To the design office

We build multi-spindle tightening machines for wheel and axle lines and sell them through dealers. We need our own fixtured electric nutrunner spindle, about 400 a year. Our first job is light-truck wheels: five spindles must stand side by side on a 127 mm stud circle.

Each spindle must tighten to 196 N m in either direction, holding full torque for up to one second every 30 seconds, and run down at 200 rpm or more. It carries a 1 kg sprung socket holder that pushes back with 150 N. Dealers expect a million tightenings between overhauls. The torque reading must be within 1% of full scale. A spindle swapped on the line must bring its calibration with it, and we must be able to rewrite that without opening the tool.

Our plates hold the tool at its front only. They have a 42 mm pilot bore and three M8 x 1 bolts on a 76 mm circle: one toward the wheel's centre, two at 37 degrees either side of the outward direction. The bolts reach up to 19 mm past the mounting face. The output is a 5/8 inch square with a 5.5 mm cross hole 10 mm from its tip, and the tip stands 39 mm ahead of the mounting face.

Overall length may be 460 mm, including the cable's plug. Outward, nothing may reach more than 85 mm from the spindle's axis. Keep it under 6 kg, so that one fitter can change it.

Our controller drives a three-phase servo motor at 200 V, with 5 A steady and 25 A for a second. It reads a resolver, supplies 12 V, and takes an analogue torque signal and serial data. Its single cable ends in a size 20 circular plug. Expect oil mist and dust.

We have turning, milling, grinding and a tool room, and regular suppliers for gears, heat treatment, castings, forgings, mouldings, sheet metal, extrusions, electronics and surface finishing.

## Design

**1. What the wheel and the cycle demand**

One second at 196 N m in every 30 gives an rms torque of 196/√30 = 36 N m, before rundown. The motor and gears must therefore hold about 40 N m continuously and 196 N m briefly.

Five spindles on a 127 mm circle stand 127 × sin 36° = 74.6 mm apart. That pitch governs every cross-section.

**2. A pointed flange, not a round one**

The 76 mm bolt circle would need a round flange of about 90 mm, which overlaps its neighbour at a 74.6 mm pitch. Each flange is instead roughly a pentagon, 62 mm across its flats, with its point toward the wheel's centre.

Half the sector allows 63.5 × sin 36° = 37.3 mm. The worst corner, 13.5 mm inward and 31 mm up, reaches 13.5 sin 36° + 31 cos 36° = 33.0 mm. Neighbours clear by 8.6 mm.

**3. Everything in line, with the plug facing forward**

A 48 mm motor folded beside the 61.5 mm gear case would reach at least 30.75 + 48 = 79 mm. That leaves 6 mm for a gap and walls, and it adds a gear pair at motor speed. In line, the tool is 417 mm long, so folding saves length that isn't needed.

A rear-facing receptacle would leave 43 mm for a plug and its cable's bend, which is too little. The receptacle sits on an arm at the rear, 55.5 mm off the axis, and faces forward beside the motor. The arm ends at 74.5 mm.

**4. Three planetary stages in one ring**

A slim frameless motor gives 0.8 N m steady and 4.2 N m peak at up to 13,300 rpm. One 66-tooth ring of module 0.8 serves suns of 24, 22 and 22 teeth: 3.75 × 4 × 4 = 60 to 1. At 87% efficiency:

- full scale needs 196/(60 × 0.87) = 3.75 N m
- peak gives 4.2 × 60 × 0.87 = 219 N m
- steady torque is 0.8 × 60 × 0.87 = 41.8 N m
- free speed is 13,300/60 = 222 rpm

Two stages in the same ring would need suns of about 10 teeth and have room for only three planets. Each last-stage mesh would carry about 2.1 kN on an 8 mm sun. With three stages, four planets share 49 N m on a 17.6 mm sun: 49/(4 × 0.0088) = 1.39 kN per mesh and 2.8 kN per pin.

The last planets are 21 mm wide and run on two needle cages each. Their carrier has cheeks of 9.5 and 9 mm to limit the pins' tilt. The first two carriers have no bearings; they float between thrust washers so that the planets share the load. Each sun is separate from its carrier, because a hob needs room to run out.

Suns and planets are case-hardened 16MnCr5. The gear case is pre-hardened 42CrMo4, with the ring broached and then gas-nitrided. Only 3.35 mm of wall lies behind the teeth, and a quench would distort it.

**5. Torque measured where nothing turns**

Motor current won't do: one point of change in 87% efficiency is already an error of 1.1%. Gauges on the output shaft would need slip rings or telemetry.

The whole housing's reaction passes to the fixture, so I send it through a thin neck behind the mounting flange, 30 mm outside and 27 mm inside. Shear stress is 196,000 × 15/27,350 = 108 MPa. Two shear gauge pairs form a full bridge giving about 1.3 mV/V.

Three M8 bolts join the neck's rear flange to the gear case. Two 6 mm dowels back up their friction; alone, with the joint's 56 mm spigot taking the side force, they would see 196/(2 × 0.033) = 3.0 kN each, or 105 MPa in shear.

The cover is two aluminium half shells, screwed at the front end only. Soft silicone fills the gaps, so the cover carries almost no torque past the gauges.

**6. Bearings at both ends of each shaft**

The output shaft runs in an HK2016 needle bearing in the nose and a 6004 ball bearing behind the neck. Retaining rings carry the 150 N thrust through the 6004.

The rotor has a located 6000 in front and a sprung 698 behind. The 698 is 19 mm outside, so it passes the stator's 21.8 mm bore at assembly.

**7. The motor's housing is its heat sink**

The stator is shrunk 0.09 mm tight into a 6061 tube with a 3.5 mm wall, which takes its heat directly. A pin in a groove clocks the stack and backs up the fit. The resolver sits at the rotor's tail under three cleats, so that it can be turned for timing.

**8. Calibration travels with the tool**

A preamplifier beside the neck supplies the bridge, amplifies its signal and holds the calibration memory. A capped 9-pole plug beside the gear case reaches that memory from outside. The board's three plugs have 4, 5 and 8 poles, so that none fills another's socket.

**9. Leads**

- Motor and resolver leads run through the hollow rear lid to the receptacle.
- The preamplifier's lead runs along the gear case and through a channel on the motor tube.
- A clamp on the gear case holds the two leads that leave the preamplifier's case.
- Earth has its own M4 screw on bare metal.

**Making 400 a year**

Castings or forgings would need tooling for each shape and the same finishing cuts, so the structure is cut from bar, tube and plate.

- Transducer body, gear case: turned, milled, ground, blackened.
- Output and rotor shafts: turned, hardened, ground on their seats. The rotor shaft is hardened only at the seal's track.
- Gears: turned, hobbed, case-hardened, ground in the bore or on the stub.
- Carriers: turned, windows milled from outside, splines broached through.
- Motor housings, cap, covers, preamplifier case and lead clamp: 6061, turned or milled.
- Preamplifier board: FR4, from an electronics supplier.
- Thrust washers: laser-cut from hardened strip. Lid gasket: cut from foam.
- Channel and bracket: sawn from stock sections and drilled.
- Bought: stator, magnet rotor, resolver, gauges, bearings, needle cages, pins, seals, receptacle, plugs and screws.

**Assembly and service**

1. Bond the gauges. Fit the needle bearing, then the output shaft with its ball bearing from behind.
2. Dowel and bolt on the gear case. The two corner bolts need an angle head; the third is reached with a straight key through the fixture's thread.
3. Fill each carrier with planets, press in the pins, and load the stages from the rear, last stage first.
4. Build, time and run the motor by itself, then fix it with three M5 bolts. It comes off the same way for service, once the preamplifier's lead is unplugged and freed from its clamp.
5. Fit the connector plate, channel, receptacle, covers and preamplifier.
6. Balance the bridge, close the lids, calibrate both ways and write the memory.

**Check against the brief**

- 196 N m both ways: to be tested. I calculate 219 N m cold, but with magnets 60 K warm only about 205 N m, and a gear efficiency below 83% instead of 87% would use up that margin and call for a longer stack.
- 200 rpm: met, 222 rpm.
- One second in 30: not shown. Rundown makes it about 40 against 41.8 N m, if the housing sheds the winding's 47 W; its temperature must be worked out, then tested.
- A million tightenings: not shown. This is the weakest point. The last sun's flanks see an estimated 1,490 MPa with uneven loading, against an endurance of about 1,500. Their life, and that of the planets' roots (510 MPa, reversing) and the cross-drilled square, must be worked out, then tested, before release. If the gears fall short, the last stage must be wider; 43 mm of length is free.
- Reading within 1%: to be tested. The neck also carries the weight of everything behind it, and the bridge must reject that bending.
- Calibration carried and rewritable: not shown. The plug's lead reaches the board, but the memory's circuit isn't in the model yet and must be drawn.
- Socket holder, 1 kg and 150 N: met; the 6004 takes about 2.5 kN of thrust, its rings more, and the weight puts 10 × 97/46 = 21 N on a needle bearing rated above 10 kN.
- Fixture and drive square: met, with pilot 42, M8 x 1 on 76, square 15.87, cross hole 5.5 at 10 and tip at 39 mm. Bolt tips have 1 mm to spare in the preamplifier case's reliefs.
- Five on 127 mm: met, 8.6 mm between neighbours.
- Length 460 mm: met, 417 mm, with the plug alongside.
- Outward reach 85 mm: met by the tool itself, 74.5 mm. The cable leaves forward and has to turn back beside the motor; bent outward it has 85 − 55.5 = 29.5 mm, too little for a full turn. It must turn sideways or leave an angled plug, once the buyer gives its bend radius.
- Mass under 6 kg: met by calculation, under 5.5 kg.
- Controller: currents met, 4 A steady against 5 and 21 A peak against 25, at 200 V. The buyer has yet to confirm the plug's pin layout, the signal levels and the resolver's 7 V at 10 kHz.
- Oil mist and dust: to be tested. Lip seals, an O-ring, gaskets and silicone close the joints, and the silicone must be cut to reach the gauges.

design.py (build123d, millimetres) builds the pieces and their assembly, and ends with product, the parts list, where each made piece names the folder of its shop programs. Its other words: bodies: what moves as one, the first standing still; joins: how the copies of a body hold; joints: a tree, each at 0 in the pose drawn; couples: gears, screws, belts and cables; cables: drawn only; order: each copy with the way it comes from, and how far; show: about six seconds of the product at work; stands: false if it is held, hung or bolted down; mounted: what a wall, door or bench holds; planet: wheels on a carrier; part_of: the larger machine; in_place: wound, tied or threaded where it sits; yearly: how many are made in a year; spec: the ratings, loads, sizes and flows of such a product; drives: what moves each axis; tools: tool points with their payload. Part 1 of 3:

FILE: design.py
"""Straight fixtured nutrunner spindle, 196 N m: servo motor, resolver, three planetary stages, reaction torque transducer."""

from math import acos, atan2, cos, degrees, pi, radians, sin, sqrt, tan

from build123d import *


# The spindle's axis is the product's x, with the mounting face at 0; names that end in _AT are stations on it.
# A piece on the axis is built along its own z, toward the rear, with x to the connector's side and y up.
# A corner of a profile or an outline may carry a chamfer "C0.5" or a radius "R2". Profiles are (diameter, z).
AXIS_HEIGHT = 31  # the flanges' flats, on which the spindle lies
THREAD_PITCH = {2: 0.4, 2.5: 0.45, 3: 0.5, 4: 0.7, 5: 0.8, 8: 1.25}
CLEARANCE_HOLE = {2: 2.2, 2.5: 2.9, 3: 3.4, 4: 4.5, 5: 5.5, 8: 9}
SUNK_HEAD_D = {3: 6.72, 4: 8.96}  # ISO 10642
SPIGOT_PLAY, DOWEL_PRESS, BEARING_PRESS, CUP_PRESS = 0.04, 0.02, 0.005, 0.02  # fits
RADIAL_SCREW_ANGLES = (45, 135, 225, 315)

# Bought bearings, seals and rings: bore, outside, width
OUTPUT_BEARING, FRONT_BEARING, REAR_BEARING = (20, 42, 12), (10, 26, 8), (8, 19, 6)  # 6004, 6000 and 698, which passes the stator's bore
NOSE_BEARING, NOSE_NEEDLE, NOSE_NEEDLES, CUP_WALL = (20, 26, 16), 2, 26, 1  # HK2016
NOSE_SEAL, ROTOR_SEAL = (20, 30, 7), (10, 22, 7)  # DIN 3760
# Retaining rings: groove diameter, thickness, lug, width, plier hole, gap
OUTPUT_SHAFT_RING, ROTOR_SHAFT_RING = (19, 1.2, 4, 2.6, 2, 3.6), (9.6, 1, 3.3, 1.8, 1.5, 2.4)  # DIN 471
OUTPUT_BORE_RING, ROTOR_BORE_RING = (44.5, 1.75, 5.9, 4.1, 2.5, 7.1), (27.2, 1.2, 4.7, 2.8, 2, 5.3)  # DIN 472
RING_PLAY = 0.1


def polar(radius, angle):
    return radius * cos(radians(angle)), radius * sin(radians(angle))


def both_sides(upper):
    """An outline, anticlockwise, from its upper half."""
    return [*upper, *[(x, -y, *edge) for x, y, *edge in reversed(upper)]]


def oblong(x0, x1, y0, y1, *edge):
    return [(x1, y1, *edge), (x0, y1, *edge), (x0, y0, *edge), (x1, y0, *edge)]


# Transducer body. The pointed flanges let several spindles stand close on one bolt circle.
FLANGE_BLANK_D = 97
PILOT_D, PILOT_LEN = 42, 5  # fixture face: pilot 42 h7, three M8 x 1 on a 76 circle, for bolts that enter 19 at most
MOUNT_THICK, MOUNT_EDGE = 13, 0.5
MOUNT_OUTLINE = both_sides([(39, 27.5), (35.5, AXIS_HEIGHT), (-14, AXIS_HEIGHT, "R31"), (-44.5, 3)])
MIDDLE_OUTLINE = both_sides([(38.5, 26.5), (34, AXIS_HEIGHT), (-13.5, AXIS_HEIGHT), (-45, 2)])
BOLT_CIRCLE, BOLT_ANGLE, FIXTURE_PITCH = 76, 37, 1  # the fixture's thread size and its hole at the point
POINT_BOLT = polar(BOLT_CIRCLE / 2, 180)  # its head looks forward; a straight 6 mm key reaches it through the 7 mm core of the fixture's fine thread
CORNER_BOLTS = [polar(BOLT_CIRCLE / 2, side * BOLT_ANGLE) for side in (1, -1)]  # tightened by an angle head, in the 59 mm before the rear flange
DOWEL_D, DOWEL_LEN, DOWEL_SUNK, DOWEL_PLAY = 6, 16, 9, 0.05
DOWEL_DEPTH, DOWEL_ROOM = DOWEL_SUNK + 1, DOWEL_LEN - DOWEL_SUNK + 1.5  # of the holes in the transducer and in the gear case
DOWELS = [(31.5, 10), (31.5, -10)]  # they back up the bolts' friction, which carries the reaction torque
LAND_D, LAND_END, LAND_FILLET = 44, 25, 1.5  # seat of the cover
NECK_D, NECK_BORE = 30, 27  # gauged tube, 108 MPa shear at full scale
BOSS_D, BOSS_AT, BOLT_FLAT = 61.5, 47, 29.5
MIDDLE_AT, GEAR_CASE_AT = 60, 71
SPIGOT_D, SPIGOT_LEN, SPIGOT_BORE = 56, 3.5, 51.6
NOSE_SEAL_AT, NOSE_BEARING_AT, OUTPUT_BEARING_AT, STACK_AT = -4.7, 4, 52, 68
OUTPUT_RING_AT = OUTPUT_BEARING_AT + OUTPUT_BEARING[2]
TRANSDUCER_END = GEAR_CASE_AT + SPIGOT_LEN
TRANSDUCER_NOSE = [(PILOT_D, -PILOT_LEN, "C0.8"), (PILOT_D, 0), (FLANGE_BLANK_D, 0)]
TRANSDUCER_WAIST = [(FLANGE_BLANK_D, MOUNT_THICK), (LAND_D, MOUNT_THICK, f"R{LAND_FILLET}"), (LAND_D, LAND_END, "C0.5"), (NECK_D, LAND_END, "R2"), (NECK_D, BOSS_AT, "R2"),
                    (BOSS_D, BOSS_AT, "C0.5"), (BOSS_D, MIDDLE_AT, "R2"), (FLANGE_BLANK_D, MIDDLE_AT)]
TRANSDUCER_TAIL = [(FLANGE_BLANK_D, GEAR_CASE_AT), (SPIGOT_D - SPIGOT_PLAY, GEAR_CASE_AT), (SPIGOT_D - SPIGOT_PLAY, TRANSDUCER_END, "C0.5")]
NOSE_SEAL_SEAT = [(NOSE_SEAL[1], -PILOT_LEN, "C0.5"), (NOSE_SEAL[1], NOSE_SEAL_AT + NOSE_SEAL[2]), (23, NOSE_SEAL_AT + NOSE_SEAL[2])]
TRANSDUCER_BORE = [(23, NOSE_BEARING_AT), (NOSE_BEARING[1] - CUP_PRESS, NOSE_BEARING_AT), (NOSE_BEARING[1] - CUP_PRESS, 20.5), (NECK_BORE, 22.5), (NECK_BORE, 50.3, "C0.5"), (34, 50.3), (34, OUTPUT_BEARING_AT),
                   (OUTPUT_BEARING[1], OUTPUT_BEARING_AT), (OUTPUT_BEARING[1], STACK_AT, "C0.5"), (SPIGOT_BORE, STACK_AT), (SPIGOT_BORE, TRANSDUCER_END, "C0.5")]
GAUGE_AT, GAUGE_SIZE, GAUGE_THICK = 36, 9, 0.4
TERMINAL_AT, TERMINAL_LEN, TERMINAL_ARC = 27, 4, 30  # bonded solder pads, on which the bridge is closed

# Transducer cover: two half shells, screwed at the front end only, so that they carry no torque
COVER_AT, COVER_LEN, COVER_D, COVER_BORE, COVER_COLLAR, COVER_SPLIT = 14.5, 31, 55, 50, 10, 1.2
COVER_INSIDE = [(LAND_D, 0), (LAND_D, COVER_COLLAR), (COVER_BORE, COVER_COLLAR), (COVER_BORE, COVER_LEN)]
COVER_SCREW_AT, COVER_SCREW_SEAT, COVER_COUNTERBORE, COVER_SCREW_MOUTH, COVER_TAP = 19, 24.2, 6.5, 7.7, 5
FRONT_BEAD_D = 51  # the seal's front bead lies deep in the gap behind the mounting flange
SADDLE_R, SADDLE_LEN, SADDLE_BLEND = 32, 26, 5.5
GAUGE_HOLE_AT, CASE_SCREWS_AT = 28.5, (20, 36)
BUSH_D, BUSH_LEN, BUSH_HOLE = 6.5, 10, 6  # a finished lead passes the hole with its plug or contacts, then a slit sleeve, squeezed 14%, shuts it
PLATE_AT, PLATE_LEN, PLATE_ARC, PLATE_THICK = 26, 17.5, (137, 223), 0.2  # rating plate

# Preamplifier case, lid and board: x along the spindle from the case's middle, y down, z out from the spindle's axis
CASE_AT, CASE_LEN, CASE_WIDTH, CASE_TOP, CASE_WALL, CASE_FLOOR = 36, 44, 40, 46, 1.5, 34.5
CASE_POCKET = oblong(CASE_WALL - CASE_LEN / 2, CASE_LEN / 2 - CASE_WALL, CASE_WALL - CASE_WIDTH / 2, CASE_WIDTH / 2 - CASE_WALL, "R3.2")
BOLT_RELIEF_D, BOLT_RELIEF_LEN = 9.5, 6  # room for the tips of the fixture's bolts
CASE_LID_SCREWS_AT, CASE_LID_SCREW_HEIGHT = (27, 50), 42.5
CASE_LID_WIDTH, RIB_LEN, RIB_WIDTH, RIB_FOOT = CASE_WIDTH - 2 * CASE_WALL - 0.1, 34, 4, 40
GROMMET_HOLE, GROMMET_SLOT, LEAD_D, LEAD_HEIGHT, LEAD_OFFSETS = 5, 4, 3, 40.4, (-3, 9)
BOARD_OUTLINE, BOARD_WINDOW = oblong(-18, 16, -13.5, 13.5, "R2"), oblong(-10.5, -4.5, -3.5, 3.5, "R1")
BOARD_THICK, BOARD_AT, BOARD_TAP, BOARD_SCREWS = 1.6, 37.5, 4.2, [(-14.5, 10), (-14.5, -10), (5.5, -10)]
# The board lies on three ledges that are left standing in the case; the well is the deeper floor between them
WELL_X, WELL_Y, LEDGE_Y, CORNER_LEDGE_X, SIDE_LEDGE_X = *CASE_POCKET[0][:2], 7.5, -12, (3, 8)
CASE_WELL = [(WELL_X, WELL_Y, "R3.2"), (CORNER_LEDGE_X, WELL_Y, "R3.2"), (CORNER_LEDGE_X, LEDGE_Y, "R1"), (-WELL_X, LEDGE_Y, "R3.2"),
             (-WELL_X, -LEDGE_Y, "R3.2"), (CORNER_LEDGE_X, -LEDGE_Y, "R1"), (CORNER_LEDGE_X, -WELL_Y, "R3.2"), (SIDE_LEDGE_X[0], -WELL_Y, "R3.2"),
             (SIDE_LEDGE_X[0], -LEDGE_Y, "R1"), (SIDE_LEDGE_X[1], -LEDGE_Y, "R1"), (SIDE_LEDGE_X[1], -WELL_Y, "R3.2"), (WELL_X, -WELL_Y, "R3.2")]

# Gearing: 66-tooth ring, (1 + 66/24) x 4 x 4 = 60 to 1
# At full scale each mesh of the last stage carries 1390 N: about 1490 MPa on the sun's flanks and 510 at the planets' roots, uneven loading included
MODULE, PRESSURE_ANGLE, BACKLASH, RING_TEETH, RING_TIP_D = 0.8, 20, 0.04, 66, 51.5
SUN_TEETH = {1: 24, 2: 22, 3: 22}
PLANET_COUNT = {1: 3, 2: 4, 3: 4}
PLANET_TEETH = {stage: (RING_TEETH - teeth) // 2 for stage, teeth in SUN_TEETH.items()}
PIN_CIRCLE = {stage: MODULE * (SUN_TEETH[stage] + PLANET_TEETH[stage]) for stage in SUN_TEETH}
STAGE_RATIO = {stage: 1 + RING_TEETH / teeth for stage, teeth in SUN_TEETH.items()}
# Planets run on needle roller and cage assemblies K6x9x8 and K8x11x10: bore, outside, width
NEEDLE_CAGE, NEEDLE_COUNT, NEEDLE_ROWS = {1: (6, 9, 8), 2: (8, 11, 10), 3: (8, 11, 10)}, {1: 8, 2: 10, 3: 10}, {1: 1, 2: 1, 3: 2}
CAGE_PLAY, CAGE_END_PLAY = 0.03, 0.3
PIN_D, PIN_LEN = {stage: cage[0] for stage, cage in NEEDLE_CAGE.items()}, {1: 18, 2: 20, 3: 40}
PLANET_BORE = {stage: cage[1] + CAGE_PLAY for stage, cage in NEEDLE_CAGE.items()}
# A side washer (DIN 988) lies in a recess that is deeper than its play, so that it is captive once its planet is in the window
SIDE_THICK, SIDE_RECESS, SIDE_PLAY = 1, 0.5, 0.1
SIDE_WASHER = {stage: (d + 0.1, d + 6, SIDE_THICK) for stage, d in PIN_D.items()}
SIDE_GAP = SIDE_THICK - SIDE_RECESS + SIDE_PLAY
FACE_WIDTH = {stage: NEEDLE_ROWS[stage] * cage[2] + 2 * SIDE_RECESS for stage, cage in NEEDLE_CAGE.items()}
THRUST_WASHER, FLOAT = (38, 51.1, 1), 0.05

# Carriers: one-piece cages. The last has thick cheeks, so that its planets tilt only 0.5 mrad at full scale
# Each is longer than the longest pin that ISO 8734 allows, so that the thrust washers run on the cheeks and never on a pin
# Each sun is a piece of its own, pressed into a broached spline, since a hob needs room to run out
CARRIER_D, HUB_D, HUB_LEN, WINDOW_CORNER, WINDOW_FLOOR, WINDOW_PLAY = 50.5, 27, 3.5, 3, 7, 1.2
FRONT_CHEEK, REAR_CHEEK, CARRIER_BORE = {1: 5, 2: 6, 3: 9.5}, {1: 3.5, 2: 3.5, 3: 9}, {1: 21.6, 2: 20.4, 3: 23.6}
WINDOW_HEIGHT = {stage: width + 2 * SIDE_GAP for stage, width in FACE_WIDTH.items()}
WINDOW_WIDTH = {stage: MODULE * (teeth + 2) + 2 * WINDOW_PLAY for stage, teeth in PLANET_TEETH.items()}
CARRIER_LEN = {stage: FRONT_CHEEK[stage] + WINDOW_HEIGHT[stage] + REAR_CHEEK[stage] for stage in SUN_TEETH}
STAGE_GAP = THRUST_WASHER[2] + 2 * FLOAT
CARRIER_AT = {stage: STACK_AT + STAGE_GAP + sum(CARRIER_LEN[ahead] + STAGE_GAP for ahead in range(stage + 1, 4)) for stage in SUN_TEETH}
PLANET_AT = {stage: CARRIER_AT[stage] + FRONT_CHEEK[stage] + SIDE_GAP for stage in SUN_TEETH}
SUN_STUB_D, SUN_PRESS, SUN_END_PLAY = 18.4, 0.03, 0.3
SPLINE_TEETH, SPLINE_D = 28, 23.2
CARRIER_SPLINE = {1: (SUN_TEETH[2], SUN_STUB_D - SUN_PRESS), 2: (SUN_TEETH[3], SUN_STUB_D - SUN_PRESS), 3: (SPLINE_TEETH, SPLINE_D + 0.08)}  # teeth, major diameter
PINION_END_PLAY = 0.8  # to the first carrier's cheek; more than a sun's, since the motor's front bearing locates the pinion
SUN_AT = {stage: CARRIER_AT[stage] + FRONT_CHEEK[stage] + (PINION_END_PLAY if stage == 1 else SUN_END_PLAY) for stage in SUN_TEETH}
PINION_FACE, PINION_LEN, PINION_HUB_D, PINION_BORE = 10, 15.5, 15, 8
KEY_SIZE, KEY_LEN, KEY_Z, SHAFT_KEYWAY, HUB_KEYWAY = 2, 10, 6.5, 1.2, 1  # DIN 6885 A 2 x 2 x 10; its middle on the rotor shaft, and both keyways' depths


def sun_turn(stage, carrier_turn):
    """Where a sun's first tooth stands when its planets mesh with it and with the ring."""
    return ((SUN_TEETH[stage] + RING_TEETH) * carrier_turn + 180 * (PLANET_TEETH[stage] - 1)) % 360 / SUN_TEETH[stage]


SPINDLE_TURN = 30
CARRIER_TURN = {3: SPINDLE_TURN, 2: sun_turn(3, SPINDLE_TURN), 1: sun_turn(2, sun_turn(3, SPINDLE_TURN))}
ROTOR_TURN = sun_turn(1, CARRIER_TURN[1])

# Output shaft, from its tip
TIP_AT, SQUARE, SQUARE_LEN, SQUARE_CORNERS, TIP_CHAMFER = -39, 15.87, 20.5, 19.5, 0.8  # 5/8 inch drive square, ISO 1174
COLLAR_SQUARE, COLLAR_END, CROSS_HOLE_D, CROSS_HOLE_Z = 17, 25.5, 5.5, 10
SHAFT_D, JOURNAL_D, JOURNAL_END = OUTPUT_BEARING[0] + BEARING_PRESS, NOSE_BEARING[0] - 0.01, 61
SHAFT_GROOVE_Z, SPLINE_Z = OUTPUT_BEARING_AT - TIP_AT, OUTPUT_RING_AT - TIP_AT
SHAFT_LEN = SUN_AT[3] - 2 * SUN_END_PLAY - TIP_AT
SHAFT_RELIEF, CENTRE_HOLE = (19.5, 1.3), 3  # for the grinder

# Gear case, from its front face. It is never quenched: a heat treater gas-nitrides the broached ring 0.15 deep, which has no step in its plan
GEAR_FLANGE_THICK, BARREL_D, BARREL_FILLET, BARREL_END, GEAR_CASE_LEN, SOCKET_DEPTH, REAR_BLANK_D = 10, 61.5, 0.6, 77, 86, 4, 86
REAR_OUTLINE = both_sides([(33, 25.5), (26.5, AXIS_HEIGHT), (-12, AXIS_HEIGHT), (-23, 24), (-41, 3.5)])
MOTOR_BOLT_CIRCLE, MOTOR_TAP = 68, 6.4  # motor face: spigot 56, three M5
MOTOR_BOLTS = [polar(MOTOR_BOLT_CIRCLE / 2, angle) for angle in (45, 180, 315)]
GEAR_CASE_WAIST = [(FLANGE_BLANK_D, GEAR_FLANGE_THICK), (BARREL_D, GEAR_FLANGE_THICK, f"R{BARREL_FILLET}"), (BARREL_D, BARREL_END, "R2"), (REAR_BLANK_D, BARREL_END)]
GEAR_CASE_BORE = [(SPIGOT_D, 0, "C0.5"), (SPIGOT_D, SOCKET_DEPTH), (RING_TIP_D, SOCKET_DEPTH),
                  (RING_TIP_D, GEAR_CASE_LEN - SOCKET_DEPTH), (SPIGOT_D, GEAR_CASE_LEN - SOCKET_DEPTH), (SPIGOT_D, GEAR_CASE_LEN, "C0.5")]

# Motor flange, from its joint face
MOTOR_FLANGE_AT, MOTOR_FLANGE_THICK, MOTOR_FLANGE_END = GEAR_CASE_AT + GEAR_CASE_LEN, 17, 39
MOTOR_D, MOTOR_BORE = 48, 41
MOTOR_COUNTERBORE = (9.5, 6.2)
ROTOR_SEAL_Z, FRONT_BEARING_Z = 0, 17
LEAD_NOTCH, LEAD_NOTCH_Z = oblong(26.4, 45, -7.9, 7.9, "R4.2"), 3  # mouth of the wire duct; it stops short of the sealed joint face
MOTOR_FLANGE_EDGE, CORNER_CHAMFER_D = 0.4, 79  # outside this diameter the rear corners are turned off at 45 degrees
MOTOR_FLANGE_NOSE = [(SPIGOT_D - SPIGOT_PLAY, -SPIGOT_LEN, "C0.5"), (SPIGOT_D - SPIGOT_PLAY, 0), (REAR_BLANK_D, 0)]
MOTOR_FLANGE_TAIL = [(REAR_BLANK_D, MOTOR_FLANGE_THICK - (REAR_BLANK_D - CORNER_CHAMFER_D) / 2), (CORNER_CHAMFER_D, MOTOR_FLANGE_THICK),
                     (MOTOR_BORE - SPIGOT_PLAY, MOTOR_FLANGE_THICK), (MOTOR_BORE - SPIGOT_PLAY, MOTOR_FLANGE_END, "C0.8")]
ROTOR_SEAL_SEAT = [(ROTOR_SEAL[1], -SPIGOT_LEN, "C0.8"), (ROTOR_SEAL[1], ROTOR_SEAL_Z + ROTOR_SEAL[2]), (18, ROTOR_SEAL_Z + ROTOR_SEAL[2])]
MOTOR_FLANGE_BORE = [(18, FRONT_BEARING_Z - 3), (21, FRONT_BEARING_Z - 3), (21, FRONT_BEARING_Z), (FRONT_BEARING[1], FRONT_BEARING_Z), (FRONT_BEARING[1], 28.3), (27, 29.3), (27, MOTOR_FLANGE_END, "C0.5")]

# Motor tube and frameless motor
TUBE_AT, TUBE_END = MOTOR_FLANGE_AT + MOTOR_FLANGE_THICK, 337
TUBE_LEN = TUBE_END - TUBE_AT
FRONT_SCREWS_AT, REAR_SCREWS_AT, SUNK_SEAT = 189, 331, MOTOR_D / 2 - 0.45
STATOR_AT, STACK_LEN, STATOR_BORE, STATOR_SLOTS, END_WINDING = 208, 105, 21.8, 12, (24, 37, 10)
STATOR_D = MOTOR_BORE + 0.09  # H7/v6, shrunk in with the tube at 160 C; the loosest pair, 80 K warm, still holds about 90 N m
# A pin in the tube, under the duct, runs in a groove of the stack: it clocks the leads and backs up the shrink fit
STATOR_PIN_AT, STATOR_PIN_D, STATOR_PIN_LEN, STATOR_PIN_TIP, STATOR_GROOVE = 308, 3, 6, 19.4, (3.1, 1.3)  # the groove's width and depth
ROTOR_D, ROTOR_BORE, ROTOR_POLES = 21, 12, 4
TUBE_BORE = [(MOTOR_BORE, 0, "C0.5"), (MOTOR_BORE, 23), (39, 23), (39, STATOR_AT - TUBE_AT), (MOTOR_BORE, STATOR_AT - TUBE_AT), (MOTOR_BORE, TUBE_LEN, "C0.5")]

# Rear bearing carrier, from its front face
END_SHIELD_AT, CAP_AT, END_SHIELD_LEN = 326, 340.5, 39
REAR_BEARING_Z, END_SHIELD_HOLE, END_SHIELD_MOUTH = 8.5, 14, 22
WAVE_WASHER = (15.3, 18.6, 0.25, 1)  # bore, outside, thickness, working height; unloaded it is 1.9 high
WAVE_SHIM = (13, 18.9, 0.5)  # DIN 988; it keeps the spring from wearing into the aluminium
RESOLVER_D, RESOLVER_BORE, RESOLVER_ROTOR_D, RESOLVER_SEAT_D, RESOLVER_LEN, RESOLVER_FLAT = 26.5, 14, 13.4, 6, 16, 2.6
# A servo cleat rocks on its heel, so that its toe clamps the resolver, where it is timed, however far that stands proud
CLEAT_D, CLEAT_THICK, CLEAT_HEEL, RESOLVER_PROUD = 9, 1.2, (2.2, 3.9), 1  # the heel: from and to, outward from the screw
RESOLVER_Z = END_SHIELD_LEN - RESOLVER_LEN + RESOLVER_PROUD
O_RING, O_RING_GROOVE, O_RING_Z = (38, 1.5), (38.6, 2.1), 29
# The cap's screws pass a pilot that is wider than the O-ring, so that their holes go over it without touching
CAP_PILOT_D, CAP_PILOT_LEN, SEAL_LAND_PLAY = 42, 10, 0.1
WIRE_HOLE_D, WIRE_HOLE_MOUTH = 4, 4.6  # each passes one lead with its contact crimped on
WIRE_HOLES = [polar(16.2, angle) for angle in (100, 82, 64, -82, -64)]  # three phases, thermistor, earth
CLAMP_CIRCLE, CLAMP_ANGLES, CLAMP_TAP = 32.6, (0, 120, 240), 7
CLAMP_SCREWS = [polar(CLAMP_CIRCLE / 2, angle) for angle in CLAMP_ANGLES]
RIM_Z, PILOT_END = CAP_AT - END_SHIELD_AT, CAP_AT - END_SHIELD_AT + CAP_PILOT_LEN
END_SHIELD_OUTSIDE = [(MOTOR_BORE - SPIGOT_PLAY, 0, "C0.8"), (MOTOR_BORE - SPIGOT_PLAY, TUBE_END - END_SHIELD_AT), (MOTOR_D, TUBE_END - END_SHIELD_AT, "C0.2"),
                      (MOTOR_D, RIM_Z, "C0.2"), (CAP_PILOT_D - SPIGOT_PLAY, RIM_Z), (CAP_PILOT_D - SPIGOT_PLAY, PILOT_END - 1),
                      (MOTOR_BORE - SEAL_LAND_PLAY, PILOT_END), (MOTOR_BORE - SEAL_LAND_PLAY, END_SHIELD_LEN, "C0.5")]
WAVE_SEAT_Z = REAR_BEARING_Z + REAR_BEARING[2] + WAVE_WASHER[3] + WAVE_SHIM[2]
REAR_BEARING_SEAT = [(END_SHIELD_MOUTH, 0, "C0.5"), (END_SHIELD_MOUTH, 5.5), (REAR_BEARING[1] + 0.02, 8), (REAR_BEARING[1] + 0.02, WAVE_SEAT_Z), (END_SHIELD_HOLE, WAVE_SEAT_Z)]
RESOLVER_SEAT = [(END_SHIELD_HOLE, RESOLVER_Z), (RESOLVER_D + 0.03, RESOLVER_Z), (RESOLVER_D + 0.03, END_SHIELD_LEN, "C0.4")]
CAP_TAP = 8.6

# Rotor shaft, from its front end
ROTOR_SHAFT_AT = SUN_AT[1]
PINION_STOP, FRONT_STOP, MAGNET_STOP, REAR_STOP, RESOLVER_STOP, ROTOR_SHAFT_LEN = (station - ROTOR_SHAFT_AT for station in (
    SUN_AT[1] + PINION_LEN, MOTOR_FLANGE_AT + FRONT_BEARING_Z + FRONT_BEARING[2], STATOR_AT, END_SHIELD_AT + REAR_BEARING_Z, END_SHIELD_AT + RESOLVER_Z, 373.5))
ROTOR_COLLAR_D, MAGNET_SEAT_D, NUT_THREAD, THREAD_Z = 12.7, ROTOR_BORE - 0.03, 5, RESOLVER_STOP + RESOLVER_LEN - 2.5
ROTOR_GROOVE_Z, FLAT_Z = FRONT_STOP - FRONT_BEARING[2], RESOLVER_STOP + 0.5
PINION_PRESS, PINION_LEAD = 0.015, (PINION_BORE - 0.03, 4)  # on the lead (diameter, length) the pinion turns until it has found the key

# Connector plate and rear lid
ARM_AT, LID_AT, LID_END, ARM_REACH = 351, 361.5, 378, 74.5
CAP_SCREWS_AT = (CAP_AT + ARM_AT) / 2
ARM_OUTLINE = both_sides([(ARM_REACH, MOTOR_D / 2, "R4"), (-MOTOR_D / 2, MOTOR_D / 2, "R24")])
RECEPTACLE, RECEPTACLE_PITCH, RECEPTACLE_HOLE = (55.5, 5), 29.4, 31  # MIL-DTL-26482 shell size 20: flange pattern and panel cut-out
RECEPTACLE_FLANGE, RECEPTACLE_THICK, SHELL_D, SHELL_LEN, CONTACT_END = 37, 3.5, 29.5, 10, 363
REAR_BARREL, INSERT_D = (30.4, 9), 23  # diameter, length
BAYONET_D, BAYONET_HIGH, BAYONET_Z = 2, 1.2, -7
RECEPTACLE_SCREWS = [(RECEPTACLE[0] + u * RECEPTACLE_PITCH / 2, RECEPTACLE[1] + v * RECEPTACLE_PITCH / 2) for u in (1, -1) for v in (1, -1)]
# The three thin pins nearest the phases take only earthed screens. Every signal lies 4 mm or more from a phase, in air and along the insert
POWER_PINS = [polar(3.2, 45 + 90 * k) for k in range(4)]
SIGNAL_PINS = [*[polar(7.2, 45 * k) for k in range(8)], *[polar(10.2, 360 / 13 * k) for k in range(13)]]
LID_SCREWS = [(x, side * RECEPTACLE_SCREWS[0][1]) for x in (32, RECEPTACLE_SCREWS[0][0]) for side in (1, -1)]
BLIND_TAPS, BLIND_TAP = [spot for spot in RECEPTACLE_SCREWS if spot not in LID_SCREWS], 5.5  # one of the lid's holes takes a screw from either side
OPEN_TAPS, LID_TAP_MOUTH = [spot for spot in LID_SCREWS if spot not in RECEPTACLE_SCREWS], 3.8
SEAL_RAMP_Z, SEAL_RAMP = CAP_PILOT_LEN + 0.5, 30  # from there, at this angle, the plate's bore narrows onto the O-ring
SEAL_RAMP_END = SEAL_RAMP_Z + (CAP_PILOT_D - MOTOR_BORE) / 2 / tan(radians(SEAL_RAMP))
FLANGE_GASKET, FLANGE_GAP = 1, 0.8  # under the receptacle: its thickness, free and squeezed
GASKET_THICK, REBATE_DEPTH, REBATE_RIM, GASKET_PLAY = 1, 0.7, 1, 0.2  # closed-cell foam, squeezed 30% when the lid's rim seats
LID_DEPTH, LID_ROOM_D, LID_ROOM, LID_COUNTERBORE = 14, 42.2, oblong(5, 70, -15, 15, "R6"), (6, 5.5)
EARTH_SCREW, EARTH_TAP = (34.5, -10.2), 6.7  # M4, on bare metal
EARTH_WASHER, EARTH_LOCK_WASHER, LUG_THICK, LUG_BARREL, LUG_SLEEVE = (4.3, 9, 0.8), (4.6, 7.6, 0.9), 0.75, 3.3, (4.3, 7, 17)  # sleeve: diameter, from, to

# Wire duct
DUCT_WIDTH, DUCT_DEPTH, DUCT_WALL, DUCT_GAP = 16, 10, 1.2, 0.3
# Its spacers are clinched into its back, and stand in spot faces of the tube
CLINCH_STANDOFF_D = 3.6  # thread (or the clear bore's diameter)
CLINCH_STANDOFF_L = 10  # length, sheet's back to the barrel's end (+0.05/-0.13)
CLINCH_STANDOFF_BARREL = 5.39  # barrel diameter
CLINCH_STANDOFF_HEX = 6.4  # head, across flats
CLINCH_STANDOFF_HT = 0.9  # head thickness
CLINCH_STANDOFF_BORE = 10  # depth of the bore from the barrel's end
CLINCH_HOLE, CLINCH_SWELL, SPOT_FACE_D, SPOT_FACE_DEPTH = 5.45, (9.4, 0.2), 6, 0.8
DUCT_BACK, DUCT_LEN = MOTOR_D / 2 - SPOT_FACE_DEPTH + CLINCH_STANDOFF_L, ARM_AT - TUBE_AT - 2 * DUCT_GAP
DUCT_HOLES = [station - TUBE_AT - DUCT_GAP for station in (FRONT_SCREWS_AT, REAR_SCREWS_AT)]
DUCT_LEAD = (28.2, -4.6)

# Lead clamp, on the far edge of the gear case's front flange: it squeezes both of the preamplifier's leads by a sixth
LEAD_CLAMP, LEAD_GROOVE, LEAD_CLAMP_TAP = (8, 22, 5), (4, 2.5), 6  # length, width, height; width, depth
LEAD_CLAMP_SEAT = (MIDDLE_OUTLINE[0][0], -sum(LEAD_OFFSETS) / 2, GEAR_FLANGE_THICK / 2)
LEAD_PITCH = LEAD_OFFSETS[1] - LEAD_OFFSETS[0]

# Calibration plug, a capped 9-pole female D-sub in a metal hood, behind the gear case
PLUG_AT, PLUG_SIDE, PLUG_WIDTH, PLUG_THICK, PLUG_LEN, PLUG_NECK = 121.5, 55, 31, 15, 32, 13
PLUG_SCREWS, PLUG_COUNTERBORE = [(9, -11), (17, 0)], (6.2, 2)
D_SHELL, D_SHELL_LEN, CAP_WALL, CAP_GRIP = (8.2, 6.8, 4), 6, 0.7, 0.04  # half widths of its long and short side, half height
# Its bracket, a length of angle on the far edge of the gear case's rear flange; built in the product's directions from its front lower corner
BRACKET_AT, BRACKET_SIDE, BRACKET_WIDTH, BRACKET_HEIGHT, BRACKET_WALL = 125, REAR_OUTLINE[0][0], 30, 20, 3
BRACKET_LEN, BRACKET_SCREW_AT, BRACKET_SCREW_HEIGHTS, BRACKET_TAP = MOTOR_FLANGE_AT - BRACKET_AT, 152.5, (10.5, 17), 4
BRACKET_SEATS = [(BRACKET_SIDE, height - AXIS_HEIGHT, BRACKET_SCREW_AT - GEAR_CASE_AT) for height in BRACKET_SCREW_HEIGHTS]
BRACKET_TAPS = [(PLUG_AT + x - BRACKET_AT, PLUG_SIDE + y - BRACKET_SIDE) for x, y in PLUG_SCREWS]


def corners(points, closed=True):
    """Works out chamfers and radii: (x, y, r) for each end of a line (r = 0) or an arc (r > 0 turns left)."""
    path = []
    for k, (x, y, *edge) in enumerate(points):
        if not edge or not closed and k in (0, len(points) - 1):
            path.append((x, y, 0))
            continue
        here, size = Vector(x, y), float(edge[0][1:])
        back, ahead = ((Vector(*points[(k + step) % len(points)][:2]) - here).normalized() for step in (-1, 1))
        rounded = edge[0][0] == "R"
        reach = size / tan(acos(back.dot(ahead)) / 2) if rounded else size
        start, end = here + back * reach, here + ahead * reach
        if not path or (Vector(*path[-1][:2]) - start).length > 1e-6:
            path.append((start.X, start.Y, 0))
        path.append((end.X, end.Y, rounded * size * (1 if ahead.cross(back).Z > 0 else -1)))
    return path


def outline(points, plane=Plane.XY):
    path = corners(points)
    with BuildSketch(plane) as sketch:
        with BuildLine():
            for (*start, _), (*end, radius) in zip(path[-1:] + path, path):
                if radius:
                    RadiusArc(tuple(start), tuple(end), -radius)
                else:
                    Line(tuple(start), tuple(end))
        make_face()
    return sketch.sketch


def section(outside, bore=()):
    """The half section of a turned piece; both profiles run from front to rear."""
    bore = bore or [(0, outside[0][1]), (0, outside[-1][1])]
    return outline([(d / 2, *rest) for d, *rest in [*outside, *reversed(bore)]], Plane.XZ)


def ring_section(bore, outside, start, end, *edge):
    return section([(outside, start, *edge), (outside, end, *edge)], [(bore, start, *edge), (bore, end, *edge)] if bore else ())


def waste(points, z):
    """All that lies outside a flange's outline."""
    with BuildSketch(Plane.XY.offset(z)) as sketch:
        Circle(FLANGE_BLANK_D)
        add(outline(points), mode=Mode.SUBTRACT)
    return sketch.sketch


def rim(piece, z):
    """The outer edges of a flange's face."""
    return piece.faces().filter_by(Plane.XY).filter_by_position(Axis.Z, z, z).sort_by(SortBy.AREA)[-1].outer_wire().edges()


def hole(d, depth, counterbore=None, countersink=None, tapped=False):
    """What a drill takes out along -z. A tapped blind hole goes on for two pitches at its core size."""
    profile = [(d, 0), (d, -depth)]
    if counterbore:
        profile[:1] = [(counterbore[0], 0), (counterbore[0], -counterbore[1]), (d, -counterbore[1])]
    if countersink:
        profile[:1] = [(countersink + 0.2, 0.1), (d, (d - countersink) / 2)]
    if tapped:
        core, floor = d - THREAD_PITCH[d], -depth - 2 * THREAD_PITCH[d]
        profile += [(core, -depth), (core, floor)]
    with BuildPart() as cut:
        revolve(section(profile), axis=Axis.Z)
    return cut.part


def sunk_hole(size):
    """For a countersunk screw whose head lies just under the motor's round outside."""
    return hole(CLEARANCE_HOLE[size], 5, countersink=SUNK_HEAD_D[size] + 2 * (MOTOR_D / 2 - SUNK_SEAT))


def radial(z, radius, angle):
    """A place on a round face, with z pointing outward."""
    return Rot(0, 0, angle) * Pos(radius, 0, z) * Rot(0, 90, 0)


def spots(points, z, down=False):
    return [Pos(x, y, z) * Rot(180 * down, 0, 0) for x, y in points]


def flank(teeth, inner, outer, thicker, steps):
    """Points of an involute flank from the inner to the outer diameter: (radius, degrees from the tooth's middle)."""
    base, involute = MODULE * teeth / 2 * cos(radians(PRESSURE_ANGLE)), lambda angle: tan(angle) - angle
    half = (pi / 2 + thicker / MODULE) / teeth + involute(radians(PRESSURE_ANGLE))
    start = max(base, inner / 2)
    radii = [inner / 2] * (start > inner / 2) + [start + (outer / 2 - start) * (k / steps) ** 1.3 for k in range(steps + 1)]
    return [(r, degrees(half - involute(acos(min(base / r, 1))))) for r in radii]


def toothed(teeth, inner, outer, thicker, z=0):
    """A toothed disc with a tooth on +x; taken out of a ring, it leaves inner teeth."""
    side = flank(teeth, inner, outer, thicker, 2)
    with BuildSketch(Plane.XY.offset(z)) as sketch:
        with BuildLine():
            for middle in (360 / teeth * k for k in range(teeth)):
                left, right = ([polar(r, middle + way * angle) for r, angle in side] for way in (1, -1))
                for points in (left, right):
                    ThreePointArc(*points[-3:])
                    if len(points) > 3:
                        Line(*points[:2])
                ThreePointArc(right[-1], polar(outer / 2, middle), left[-1])
                ThreePointArc(left[0], polar(inner / 2, middle + 180 / teeth), polar(inner / 2, middle + 360 / teeth - side[0][1]))
        make_face()
    return sketch.sketch


def gear(teeth, z=0):
    return toothed(teeth, MODULE * (teeth - 2.5), MODULE * (teeth + 2.2), -BACKLASH, z)


def tip_d(teeth):
    return MODULE * (teeth + 2)


# ---------------------------------------------------------------- transducer

def make_transducer_body():
    with BuildPart() as body:
        revolve(section(TRANSDUCER_NOSE + TRANSDUCER_WAIST + TRANSDUCER_TAIL, NOSE_SEAL_SEAT + TRANSDUCER_BORE), axis=Axis.Z)
        revolve(ring_section(0, OUTPUT_BORE_RING[0], OUTPUT_RING_AT, OUTPUT_RING_AT + OUTPUT_BORE_RING[1] + RING_PLAY), axis=Axis.Z, mode=Mode.SUBTRACT)
        extrude(waste(MOUNT_OUTLINE, 0), MOUNT_THICK, mode=Mode.SUBTRACT)
        chamfer(rim(body, 0), MOUNT_EDGE)
        extrude(waste(MIDDLE_OUTLINE, BOSS_AT), GEAR_CASE_AT - BOSS_AT, mode=Mode.SUBTRACT)
        extrude(outline(oblong(-BOSS_D, -BOLT_FLAT, -BOSS_D, BOSS_D), Plane.XY.offset(BOSS_AT)), MIDDLE_AT - BOSS_AT, dir=(0, 0, 1), mode=Mode.SUBTRACT)  # room for a bolt's head
        with Locations(*spots([POINT_BOLT, *CORNER_BOLTS], MOUNT_THICK)):
            add(hole(8, MOUNT_THICK), mode=Mode.SUBTRACT)
        with Locations(*spots(CORNER_BOLTS, GEAR_CASE_AT)):
            add(hole(8, GEAR_CASE_AT - MIDDLE_AT), mode=Mode.SUBTRACT)
        with Locations(*spots([POINT_BOLT], GEAR_CASE_AT)):
            add(hole(CLEARANCE_HOLE[8], GEAR_CASE_AT - MIDDLE_AT), mode=Mode.SUBTRACT)
        with Locations(*spots(DOWELS, GEAR_CASE_AT)):
            add(hole(DOWEL_D - DOWEL_PRESS, DOWEL_DEPTH), mode=Mode.SUBTRACT)
        with Locations(*[radial(COVER_SCREW_AT, LAND_D / 2, angle) for angle in RADIAL_SCREW_ANGLES]):
            add(hole(3, COVER_TAP, tapped=True), mode=Mode.SUBTRACT)
    return body.part


def curved_foil(inner_d, thick, length, arc):
    with BuildPart() as foil:
        revolve(ring_section(inner_d, inner_d + 2 * thick, 0, length), axis=Axis.Z, revolution_arc=arc)
    return foil.part


GAUGE_ARC = degrees(2 * GAUGE_SIZE / NECK_D)


def make_strain_gauge():
    return curved_foil(NECK_D, GAUGE_THICK, GAUGE_SIZE, GAUGE_ARC)


def make_bridge_terminal():
    return curved_foil(NECK_D, GAUGE_THICK, TERMINAL_LEN, TERMINAL_ARC)


def make_rating_plate():
    return curved_foil(COVER_D, PLATE_THICK, PLATE_LEN, PLATE_ARC[1] - PLATE_ARC[0])


def saddle_outline():
    with BuildSketch() as saddle:
        Circle(SADDLE_R)
        Rectangle(SADDLE_R, CASE_WIDTH, align=(Align.MIN, Align.CENTER), mode=Mode.INTERSECT)
        Circle(COVER_D / 2)
        fillet([corner for corner in saddle.vertices() if 0 < corner.X < CASE_WIDTH], SADDLE_BLEND)
    return saddle.sketch


def cover_half(saddle):
    with BuildPart() as cover:
        Cylinder(COVER_D / 2, COVER_LEN, align=(Align.CENTER, Align.CENTER, Align.MIN))
        if saddle:
            extrude(saddle_outline(), SADDLE_LEN)
        revolve(section(COVER_INSIDE), axis=Axis.Z, mode=Mode.SUBTRACT)
        split(bisect_by=Plane.YZ.offset(COVER_SPLIT / 2))
        with Locations(*[radial(COVER_SCREW_AT - COVER_AT, SADDLE_R, angle) for angle in (45, -45)]):
            add(hole(CLEARANCE_HOLE[3], SADDLE_R / 2, counterbore=(COVER_COUNTERBORE, SADDLE_R - COVER_SCREW_SEAT)), mode=Mode.SUBTRACT)
        if saddle:
            with Locations(*[radial(station - COVER_AT, SADDLE_R, 0) for station in CASE_SCREWS_AT]):
                add(hole(3, SADDLE_R / 2), mode=Mode.SUBTRACT)
            with Locations(radial(GAUGE_HOLE_AT - COVER_AT, SADDLE_R, 0)):
                add(hole(BUSH_HOLE, SADDLE_R / 2), mode=Mode.SUBTRACT)
        else:
            with Locations(*[radial(COVER_SCREW_AT - COVER_AT, COVER_D / 2, angle) for angle in (45, -45)]):
                add(hole(COVER_COUNTERBORE, 1, countersink=COVER_SCREW_MOUTH), mode=Mode.SUBTRACT)
    return cover.part


def make_plain_cover():
    return cover_half(saddle=False)


def make_saddle_cover():
    return cover_half(saddle=True)


def make_cover_seal():
    """A soft bead through the whole depth of both splits and round both ends: it shuts the gauges' room and passes next to no torque."""
    gap = COVER_AT - MOUNT_THICK
    with BuildPart() as bead:
        revolve(section([(COVER_D, 0), (COVER_D, COVER_LEN)], COVER_INSIDE), axis=Axis.Z)
        Box(COVER_SPLIT, 2 * COVER_D, 2 * COVER_LEN, mode=Mode.INTERSECT)
        revolve(ring_section(COVER_BORE, COVER_D, COVER_LEN, BOSS_AT - COVER_AT), axis=Axis.Z)
        revolve(section([(FRONT_BEAD_D, -gap), (FRONT_BEAD_D, 0)], [(LAND_D, -gap, f"R{LAND_FILLET}"), (LAND_D, 0)]), axis=Axis.Z)
    return bead.part


def make_preamp_case():
    with BuildPart() as case:
        Box(CASE_LEN, CASE_WIDTH, CASE_TOP, align=(Align.CENTER, Align.CENTER, Align.MIN))
        Cylinder(SADDLE_R, CASE_LEN, rotation=(0, 90, 0), mode=Mode.SUBTRACT)
        extrude(outline(CASE_POCKET, Plane.XY.offset(BOARD_AT)), CASE_TOP, dir=(0, 0, 1), mode=Mode.SUBTRACT)
        extrude(outline(CASE_WELL, Plane.XY.offset(CASE_FLOOR)), BOARD_AT - CASE_FLOOR, dir=(0, 0, 1), mode=Mode.SUBTRACT)
        with Locations(*[Pos(-CASE_LEN / 2, y, z) * Rot(0, -90, 0) for z, y in CORNER_BOLTS]):
            add(hole(BOLT_RELIEF_D, BOLT_RELIEF_LEN), mode=Mode.SUBTRACT)
        with Locations((0, 0, CASE_TOP)):
            Box(CASE_LEN, CASE_WIDTH - 2 * CASE_WALL, 2 * CASE_WALL, mode=Mode.SUBTRACT)  # the lid lies on the end walls
        for d, points in ((CLEARANCE_HOLE[3], [(station - CASE_AT, 0) for station in CASE_SCREWS_AT]), (BUSH_D, [(GAUGE_HOLE_AT - CASE_AT, 0)])):
            with Locations(*spots(points, CASE_FLOOR)):
                add(hole(d, 5), mode=Mode.SUBTRACT)
        with Locations(*spots(BOARD_SCREWS, BOARD_AT)):
            add(hole(2, BOARD_TAP, tapped=True), mode=Mode.SUBTRACT)
        with Locations(*[Pos(CASE_LEN / 2, y, LEAD_HEIGHT) * Rot(0, 90, 0) for y in LEAD_OFFSETS]):
            add(hole(GROMMET_HOLE, 2 * CASE_WALL), mode=Mode.SUBTRACT)
        with Locations(*[(CASE_LEN / 2, y, LEAD_HEIGHT) for y in LEAD_OFFSETS]):
            Box(4 * CASE_WALL, GROMMET_SLOT, CASE_TOP, align=(Align.CENTER, Align.CENTER, Align.MIN), mode=Mode.SUBTRACT)  # a lead lifts out with its plug and grommet
        with Locations(*case_lid_screws(CASE_WIDTH)):
            add(hole(CLEARANCE_HOLE[2.5], CASE_WALL), mode=Mode.SUBTRACT)
    return case.part


def case_lid_screws(width):
    return [Pos(station - CASE_AT, side * width / 2, CASE_LID_SCREW_HEIGHT) * Rot(-90 * side, 0, 0) for station in CASE_LID_SCREWS_AT for side in (1, -1)]


def make_preamp_lid():
    with BuildPart() as lid:
        with BuildSketch(Plane.XY.offset(CASE_TOP - CASE_WALL)):
            Rectangle(CASE_LEN, CASE_LID_WIDTH)
        extrude(amount=CASE_WALL)
        with BuildSketch(Plane.XY.offset(RIB_FOOT)):
            with GridLocations(0, CASE_LID_WIDTH - RIB_WIDTH, 1, 2):
                Rectangle(RIB_LEN, RIB_WIDTH)
        extrude(amount=CASE_TOP - RIB_FOOT)
        with Locations(*case_lid_screws(CASE_LID_WIDTH)):
            add(hole(2.5, RIB_WIDTH), mode=Mode.SUBTRACT)
    return lid.part


def make_preamp_board():
    with BuildPart() as board:
        with BuildSketch():
            add(outline(BOARD_OUTLINE))
            add(outline(BOARD_WINDOW), mode=Mode.SUBTRACT)
            with Locations(*BOARD_SCREWS):
                Circle(CLEARANCE_HOLE[2] / 2, mode=Mode.SUBTRACT)
        extrude(amount=BOARD_THICK)
    return board.part


def shaft_profile(stock=0):
    """stock: what the lathe leaves on a diameter for the grinder."""
    return [(SQUARE_CORNERS, 0, f"C{TIP_CHAMFER}"), (SQUARE_CORNERS, SQUARE_LEN), (JOURNAL_D + stock, SQUARE_LEN + 0.5), (JOURNAL_D + stock, JOURNAL_END),
            (SHAFT_D + stock, JOURNAL_END + 1), (SHAFT_D + stock, SPLINE_Z), (SPLINE_D + stock, SPLINE_Z), (SPLINE_D + stock, SHAFT_LEN, "C0.8")]

def make_output_shaft():
    with BuildPart() as shaft:
        revolve(section(shaft_profile(), [(0, 0), (0, SHAFT_LEN - CENTRE_HOLE / 2 / tan(radians(30))), (CENTRE_HOLE, SHAFT_LEN)]), axis=Axis.Z)
        revolve(ring_section(OUTPUT_SHAFT_RING[0], SPLINE_D, SHAFT_GROOVE_Z - OUTPUT_SHAFT_RING[1] - RING_PLAY, SHAFT_GROOVE_Z), axis=Axis.Z, mode=Mode.SUBTRACT)
        revolve(ring_section(SHAFT_RELIEF[0], SPLINE_D, SPLINE_Z - SHAFT_RELIEF[1], SPLINE_Z), axis=Axis.Z, mode=Mode.SUBTRACT)
        extrude(gear(SPLINE_TEETH), SHAFT_LEN, dir=(0, 0, 1), mode=Mode.INTERSECT)
        for across, length in ((SQUARE, SQUARE_LEN), (COLLAR_SQUARE, COLLAR_END)):
            extrude(waste(oblong(-across / 2, across / 2, -across / 2, across / 2), 0), length, mode=Mode.SUBTRACT)
        chamfer(shaft.edges().group_by(Axis.Z)[0].filter_by(GeomType.LINE), 0.3)
        with Locations(radial(CROSS_HOLE_Z, SQUARE / 2, 90)):
            add(hole(CROSS_HOLE_D, SQUARE), mode=Mode.SUBTRACT)
    return shaft.part


# ---------------------------------------------------------------- gearbox

def make_gear_case():
    with BuildPart() as case:
        revolve(section([(FLANGE_BLANK_D, 0), *GEAR_CASE_WAIST, (REAR_BLANK_D, GEAR_CASE_LEN)], GEAR_CASE_BORE), axis=Axis.Z)
        extrude(waste(MIDDLE_OUTLINE, 0), GEAR_FLANGE_THICK, mode=Mode.SUBTRACT)
        extrude(waste(REAR_OUTLINE, GEAR_CASE_LEN / 2), GEAR_CASE_LEN, mode=Mode.SUBTRACT)
        for d, points in ((CLEARANCE_HOLE[8], CORNER_BOLTS), (8, [POINT_BOLT])):
            with Locations(*spots(points, 0, down=True)):
                add(hole(d, GEAR_FLANGE_THICK), mode=Mode.SUBTRACT)
        with Locations(*spots(DOWELS, 0, down=True)):
            add(hole(DOWEL_D + DOWEL_PLAY, DOWEL_ROOM), mode=Mode.SUBTRACT)
        with Locations(Pos(*LEAD_CLAMP_SEAT) * Rot(0, 90, 0)):
            add(hole(3, LEAD_CLAMP_TAP, tapped=True), mode=Mode.SUBTRACT)
        with Locations(*[Pos(*seat) * Rot(0, 90, 0) for seat in BRACKET_SEATS]):
            add(hole(3, BRACKET_TAP, tapped=True), mode=Mode.SUBTRACT)
        with Locations(*spots(MOTOR_BOLTS, GEAR_CASE_LEN)):
            add(hole(5, MOTOR_TAP, tapped=True), mode=Mode.SUBTRACT)
        extrude(toothed(RING_TEETH, RING_TIP_D - 0.2, MODULE * (RING_TEETH + 2.5), BACKLASH), GEAR_CASE_LEN, dir=(0, 0, 1), mode=Mode.SUBTRACT)
    return case.part


def carrier_profiles(stage):
    nose = [(HUB_D, -HUB_LEN, "C0.5"), (HUB_D, 0)] if stage == 3 else []
    pilot = MODULE * (CARRIER_SPLINE[stage][0] - 1.6)
    return ([*nose, (CARRIER_D, 0, "C0.5"), (CARRIER_D, CARRIER_LEN[stage], "C0.5")],
            [(pilot, -HUB_LEN * bool(nose), "C0.4"), (pilot, FRONT_CHEEK[stage]), (CARRIER_BORE[stage], FRONT_CHEEK[stage]), (CARRIER_BORE[stage], CARRIER_LEN[stage], "C0.4")])


def planet_angles(stage):
    return [360 / PLANET_COUNT[stage] * k for k in range(PLANET_COUNT[stage])]


def carrier(stage):
    teeth, major = CARRIER_SPLINE[stage]
    with BuildPart() as cage:
        revolve(section(*carrier_profiles(stage)), axis=Axis.Z)
        with BuildSketch(*[Plane(radial(FRONT_CHEEK[stage] + WINDOW_HEIGHT[stage] / 2, WINDOW_FLOOR, angle)) for angle in planet_angles(stage)]):
            RectangleRounded(WINDOW_HEIGHT[stage], WINDOW_WIDTH[stage], WINDOW_CORNER)
        extrude(amount=CARRIER_D / 2, mode=Mode.SUBTRACT)
        with Locations(*spots([polar(PIN_CIRCLE[stage] / 2, angle) for angle in planet_angles(stage)], CARRIER_LEN[stage])):
            add(hole(PIN_D[stage] - DOWEL_PRESS, CARRIER_LEN[stage], countersink=PIN_D[stage] + 0.6), mode=Mode.SUBTRACT)
        extrude(toothed(teeth, MODULE * (teeth - 1.8), major, 0, -HUB_LEN), HUB_LEN + CARRIER_LEN[stage], dir=(0, 0, 1), mode=Mode.SUBTRACT)
    return cage.part


def make_first_carrier():
    return carrier(1)


def make_second_carrier():
    return carrier(2)


def make_output_carrier():
    return carrier(3)


def planet_profiles(stage, stock=0):
    tip, width, bore, recess = tip_d(PLANET_TEETH[stage]), FACE_WIDTH[stage], PLANET_BORE[stage] - stock, SIDE_WASHER[stage][1] + 0.2
    return ([(tip, 0, "C0.5"), (tip, width, "C0.5")],
            [(recess, 0), (recess, SIDE_RECESS), (bore, SIDE_RECESS, "C0.3"), (bore, width - SIDE_RECESS, "C0.3"), (recess, width - SIDE_RECESS), (recess, width)])


def planet(stage):
    with BuildPart() as wheel:
        revolve(section(*planet_profiles(stage)), axis=Axis.Z)
        extrude(gear(PLANET_TEETH[stage]), FACE_WIDTH[stage], dir=(0, 0, 1), mode=Mode.INTERSECT)
    return wheel.part


def make_first_planet():
    return planet(1)


def make_second_planet():
    return planet(2)


def make_third_planet():
    return planet(3)


def sun_profile(stage, stock=0):
    """The teeth run on, topped, into the carrier of the stage before; the step is their stop."""
    stop = CARRIER_AT[stage - 1] - SUN_AT[stage]
    tip, end = tip_d(SUN_TEETH[stage]), stop + FRONT_CHEEK[stage - 1] - SUN_END_PLAY
    return [(tip, 0, "C0.5"), (tip, stop), (SUN_STUB_D + stock, stop), (SUN_STUB_D + stock, end, "C0.5")]


def sun(stage):
    with BuildPart() as wheel:
        revolve(section(sun_profile(stage)), axis=Axis.Z)
        extrude(gear(SUN_TEETH[stage]), sun_profile(stage)[-1][1], dir=(0, 0, 1), mode=Mode.INTERSECT)
    return wheel.part


def make_second_sun():
    return sun(2)


def make_third_sun():
    return sun(3)


def pinion_profiles(stock=0):
    tip = tip_d(SUN_TEETH[1])
    return ([(tip, 0, "C0.5"), (tip, PINION_FACE), (PINION_HUB_D, PINION_FACE), (PINION_HUB_D, PINION_LEN, "C0.3")],
            [(PINION_BORE - stock, 0, "C0.3"), (PINION_BORE - stock, PINION_LEN, "C0.4")])


def make_motor_pinion():
    with BuildPart() as pinion:
        revolve(section(*pinion_profiles()), axis=Axis.Z)
        extrude(gear(SUN_TEETH[1]), PINION_LEN, dir=(0, 0, 1), mode=Mode.INTERSECT)
        Box(PINION_BORE / 2 + HUB_KEYWAY, KEY_SIZE, PINION_LEN, align=(Align.MIN, Align.CENTER, Align.MIN), mode=Mode.SUBTRACT)
    return pinion.part


def washer(bore, outside, thick, *edge):
    with BuildPart() as ring:
        revolve(ring_section(bore, outside, 0, thick, *edge), axis=Axis.Z)
    return ring.part


def make_thrust_washer():
    return washer(*THRUST_WASHER)


# ---------------------------------------------------------------- motor

def make_motor_flange():
    groove = FRONT_BEARING_Z + FRONT_BEARING[2]
    with BuildPart() as flange:
        extrude(outline(REAR_OUTLINE), MOTOR_FLANGE_THICK, dir=(0, 0, 1))
        chamfer(rim(flange, 0) + rim(flange, MOTOR_FLANGE_THICK), MOTOR_FLANGE_EDGE)
        revolve(ring_section(0, SPIGOT_D, -SPIGOT_LEN, MOTOR_FLANGE_END), axis=Axis.Z)
        revolve(section(MOTOR_FLANGE_NOSE + MOTOR_FLANGE_TAIL, ROTOR_SEAL_SEAT + MOTOR_FLANGE_BORE), axis=Axis.Z, mode=Mode.INTERSECT)
        revolve(ring_section(0, ROTOR_BORE_RING[0], groove, groove + ROTOR_BORE_RING[1] + RING_PLAY), axis=Axis.Z, mode=Mode.SUBTRACT)
        extrude(outline(LEAD_NOTCH, Plane.XY.offset(LEAD_NOTCH_Z)), MOTOR_FLANGE_THICK, dir=(0, 0, 1), mode=Mode.SUBTRACT)
        with Locations(*spots(MOTOR_BOLTS, MOTOR_FLANGE_THICK)):
            add(hole(CLEARANCE_HOLE[5], MOTOR_FLANGE_THICK, counterbore=MOTOR_COUNTERBORE), mode=Mode.SUBTRACT)
        for size, angles in ((4, RADIAL_SCREW_ANGLES), (3, [0])):
            with Locations(*[radial(FRONT_SCREWS_AT - MOTOR_FLANGE_AT, MOTOR_BORE / 2, angle) for angle in angles]):
                add(hole(size, MOTOR_BORE / 4), mode=Mode.SUBTRACT)
    return flange.part


def make_motor_tube():
    with BuildPart() as tube:
        revolve(section([(MOTOR_D, 0, "C0.2"), (MOTOR_D, TUBE_LEN, "C0.2")], TUBE_BORE), axis=Axis.Z)
        for size, station in ((4, FRONT_SCREWS_AT), (3, REAR_SCREWS_AT)):
            with Locations(*[radial(station - TUBE_AT, MOTOR_D / 2, angle) for angle in RADIAL_SCREW_ANGLES]):
                add(sunk_hole(size), mode=Mode.SUBTRACT)
            with Locations(radial(station - TUBE_AT, MOTOR_D / 2, 0)):
                add(hole(CLEARANCE_HOLE[3], 5, counterbore=(SPOT_FACE_D, SPOT_FACE_DEPTH)), mode=Mode.SUBTRACT)  # for the duct's screws
        with Locations(radial(STATOR_PIN_AT - TUBE_AT, MOTOR_D / 2, 0)):
            add(hole(STATOR_PIN_D - DOWEL_PRESS, 5), mode=Mode.SUBTRACT)
    return tube.part


def rotor_shaft_profile(stock=0):
    lead, pinion, front, magnets, rear, resolver = (d + stock for d in (
        PINION_LEAD[0], PINION_BORE + PINION_PRESS, FRONT_BEARING[0] + BEARING_PRESS, MAGNET_SEAT_D, REAR_BEARING[0] + BEARING_PRESS, RESOLVER_SEAT_D - 0.02))
    return [(lead, 0, "C0.5"), (lead, PINION_LEAD[1]), (pinion, PINION_LEAD[1] + 0.5), (pinion, PINION_STOP),
            (front, PINION_STOP, "C0.5"), (front, FRONT_STOP), (ROTOR_COLLAR_D, FRONT_STOP, "C0.2"),
            (ROTOR_COLLAR_D, MAGNET_STOP), (magnets, MAGNET_STOP), (magnets, REAR_STOP, "C0.5"), (rear, REAR_STOP), (rear, RESOLVER_STOP, "C0.3"),
            (resolver, RESOLVER_STOP), (resolver, THREAD_Z, "C0.2"), (NUT_THREAD, THREAD_Z), (NUT_THREAD, ROTOR_SHAFT_LEN, "C0.5")]


KEY_SEAT = radial(KEY_Z, PINION_BORE / 2 - SHAFT_KEYWAY, 0)


def make_rotor_shaft():
    with BuildPart() as shaft:
        revolve(section(rotor_shaft_profile()), axis=Axis.Z)
        revolve(ring_section(ROTOR_SHAFT_RING[0], ROTOR_COLLAR_D, ROTOR_GROOVE_Z - ROTOR_SHAFT_RING[1] - RING_PLAY, ROTOR_GROOVE_Z), axis=Axis.Z, mode=Mode.SUBTRACT)
        with BuildSketch(Plane(KEY_SEAT)):
            SlotOverall(KEY_LEN, KEY_SIZE)
        extrude(amount=KEY_SIZE, mode=Mode.SUBTRACT)
        with Locations((RESOLVER_FLAT, 0, FLAT_Z)):
            Box(RESOLVER_SEAT_D, RESOLVER_SEAT_D, RESOLVER_LEN, align=(Align.MIN, Align.CENTER, Align.MIN), mode=Mode.SUBTRACT)
    return shaft.part


def stator_slots():
    with BuildSketch() as slots:
        with PolarLocations(0, STATOR_SLOTS, 180 / STATOR_SLOTS):
            Polygon((12.3, -1.4), (17.3, -2.7), (17.3, 2.7), (12.3, 1.4), align=None)
    return slots.sketch


def make_stator_stack():
    with BuildPart() as stack:
        revolve(ring_section(STATOR_BORE, STATOR_D, 0, STACK_LEN, "C0.3"), axis=Axis.Z)
        extrude(stator_slots(), STACK_LEN, mode=Mode.SUBTRACT)
        with PolarLocations(STATOR_BORE / 2, STATOR_SLOTS, 180 / STATOR_SLOTS):
            Box(3, 1, STACK_LEN, align=(Align.CENTER, Align.CENTER, Align.MIN), mode=Mode.SUBTRACT)
        with Locations((STATOR_D / 2, 0)):
            Box(2 * STATOR_GROOVE[1], STATOR_GROOVE[0], STACK_LEN, align=(Align.CENTER, Align.CENTER, Align.MIN), mode=Mode.SUBTRACT)
    return stack.part
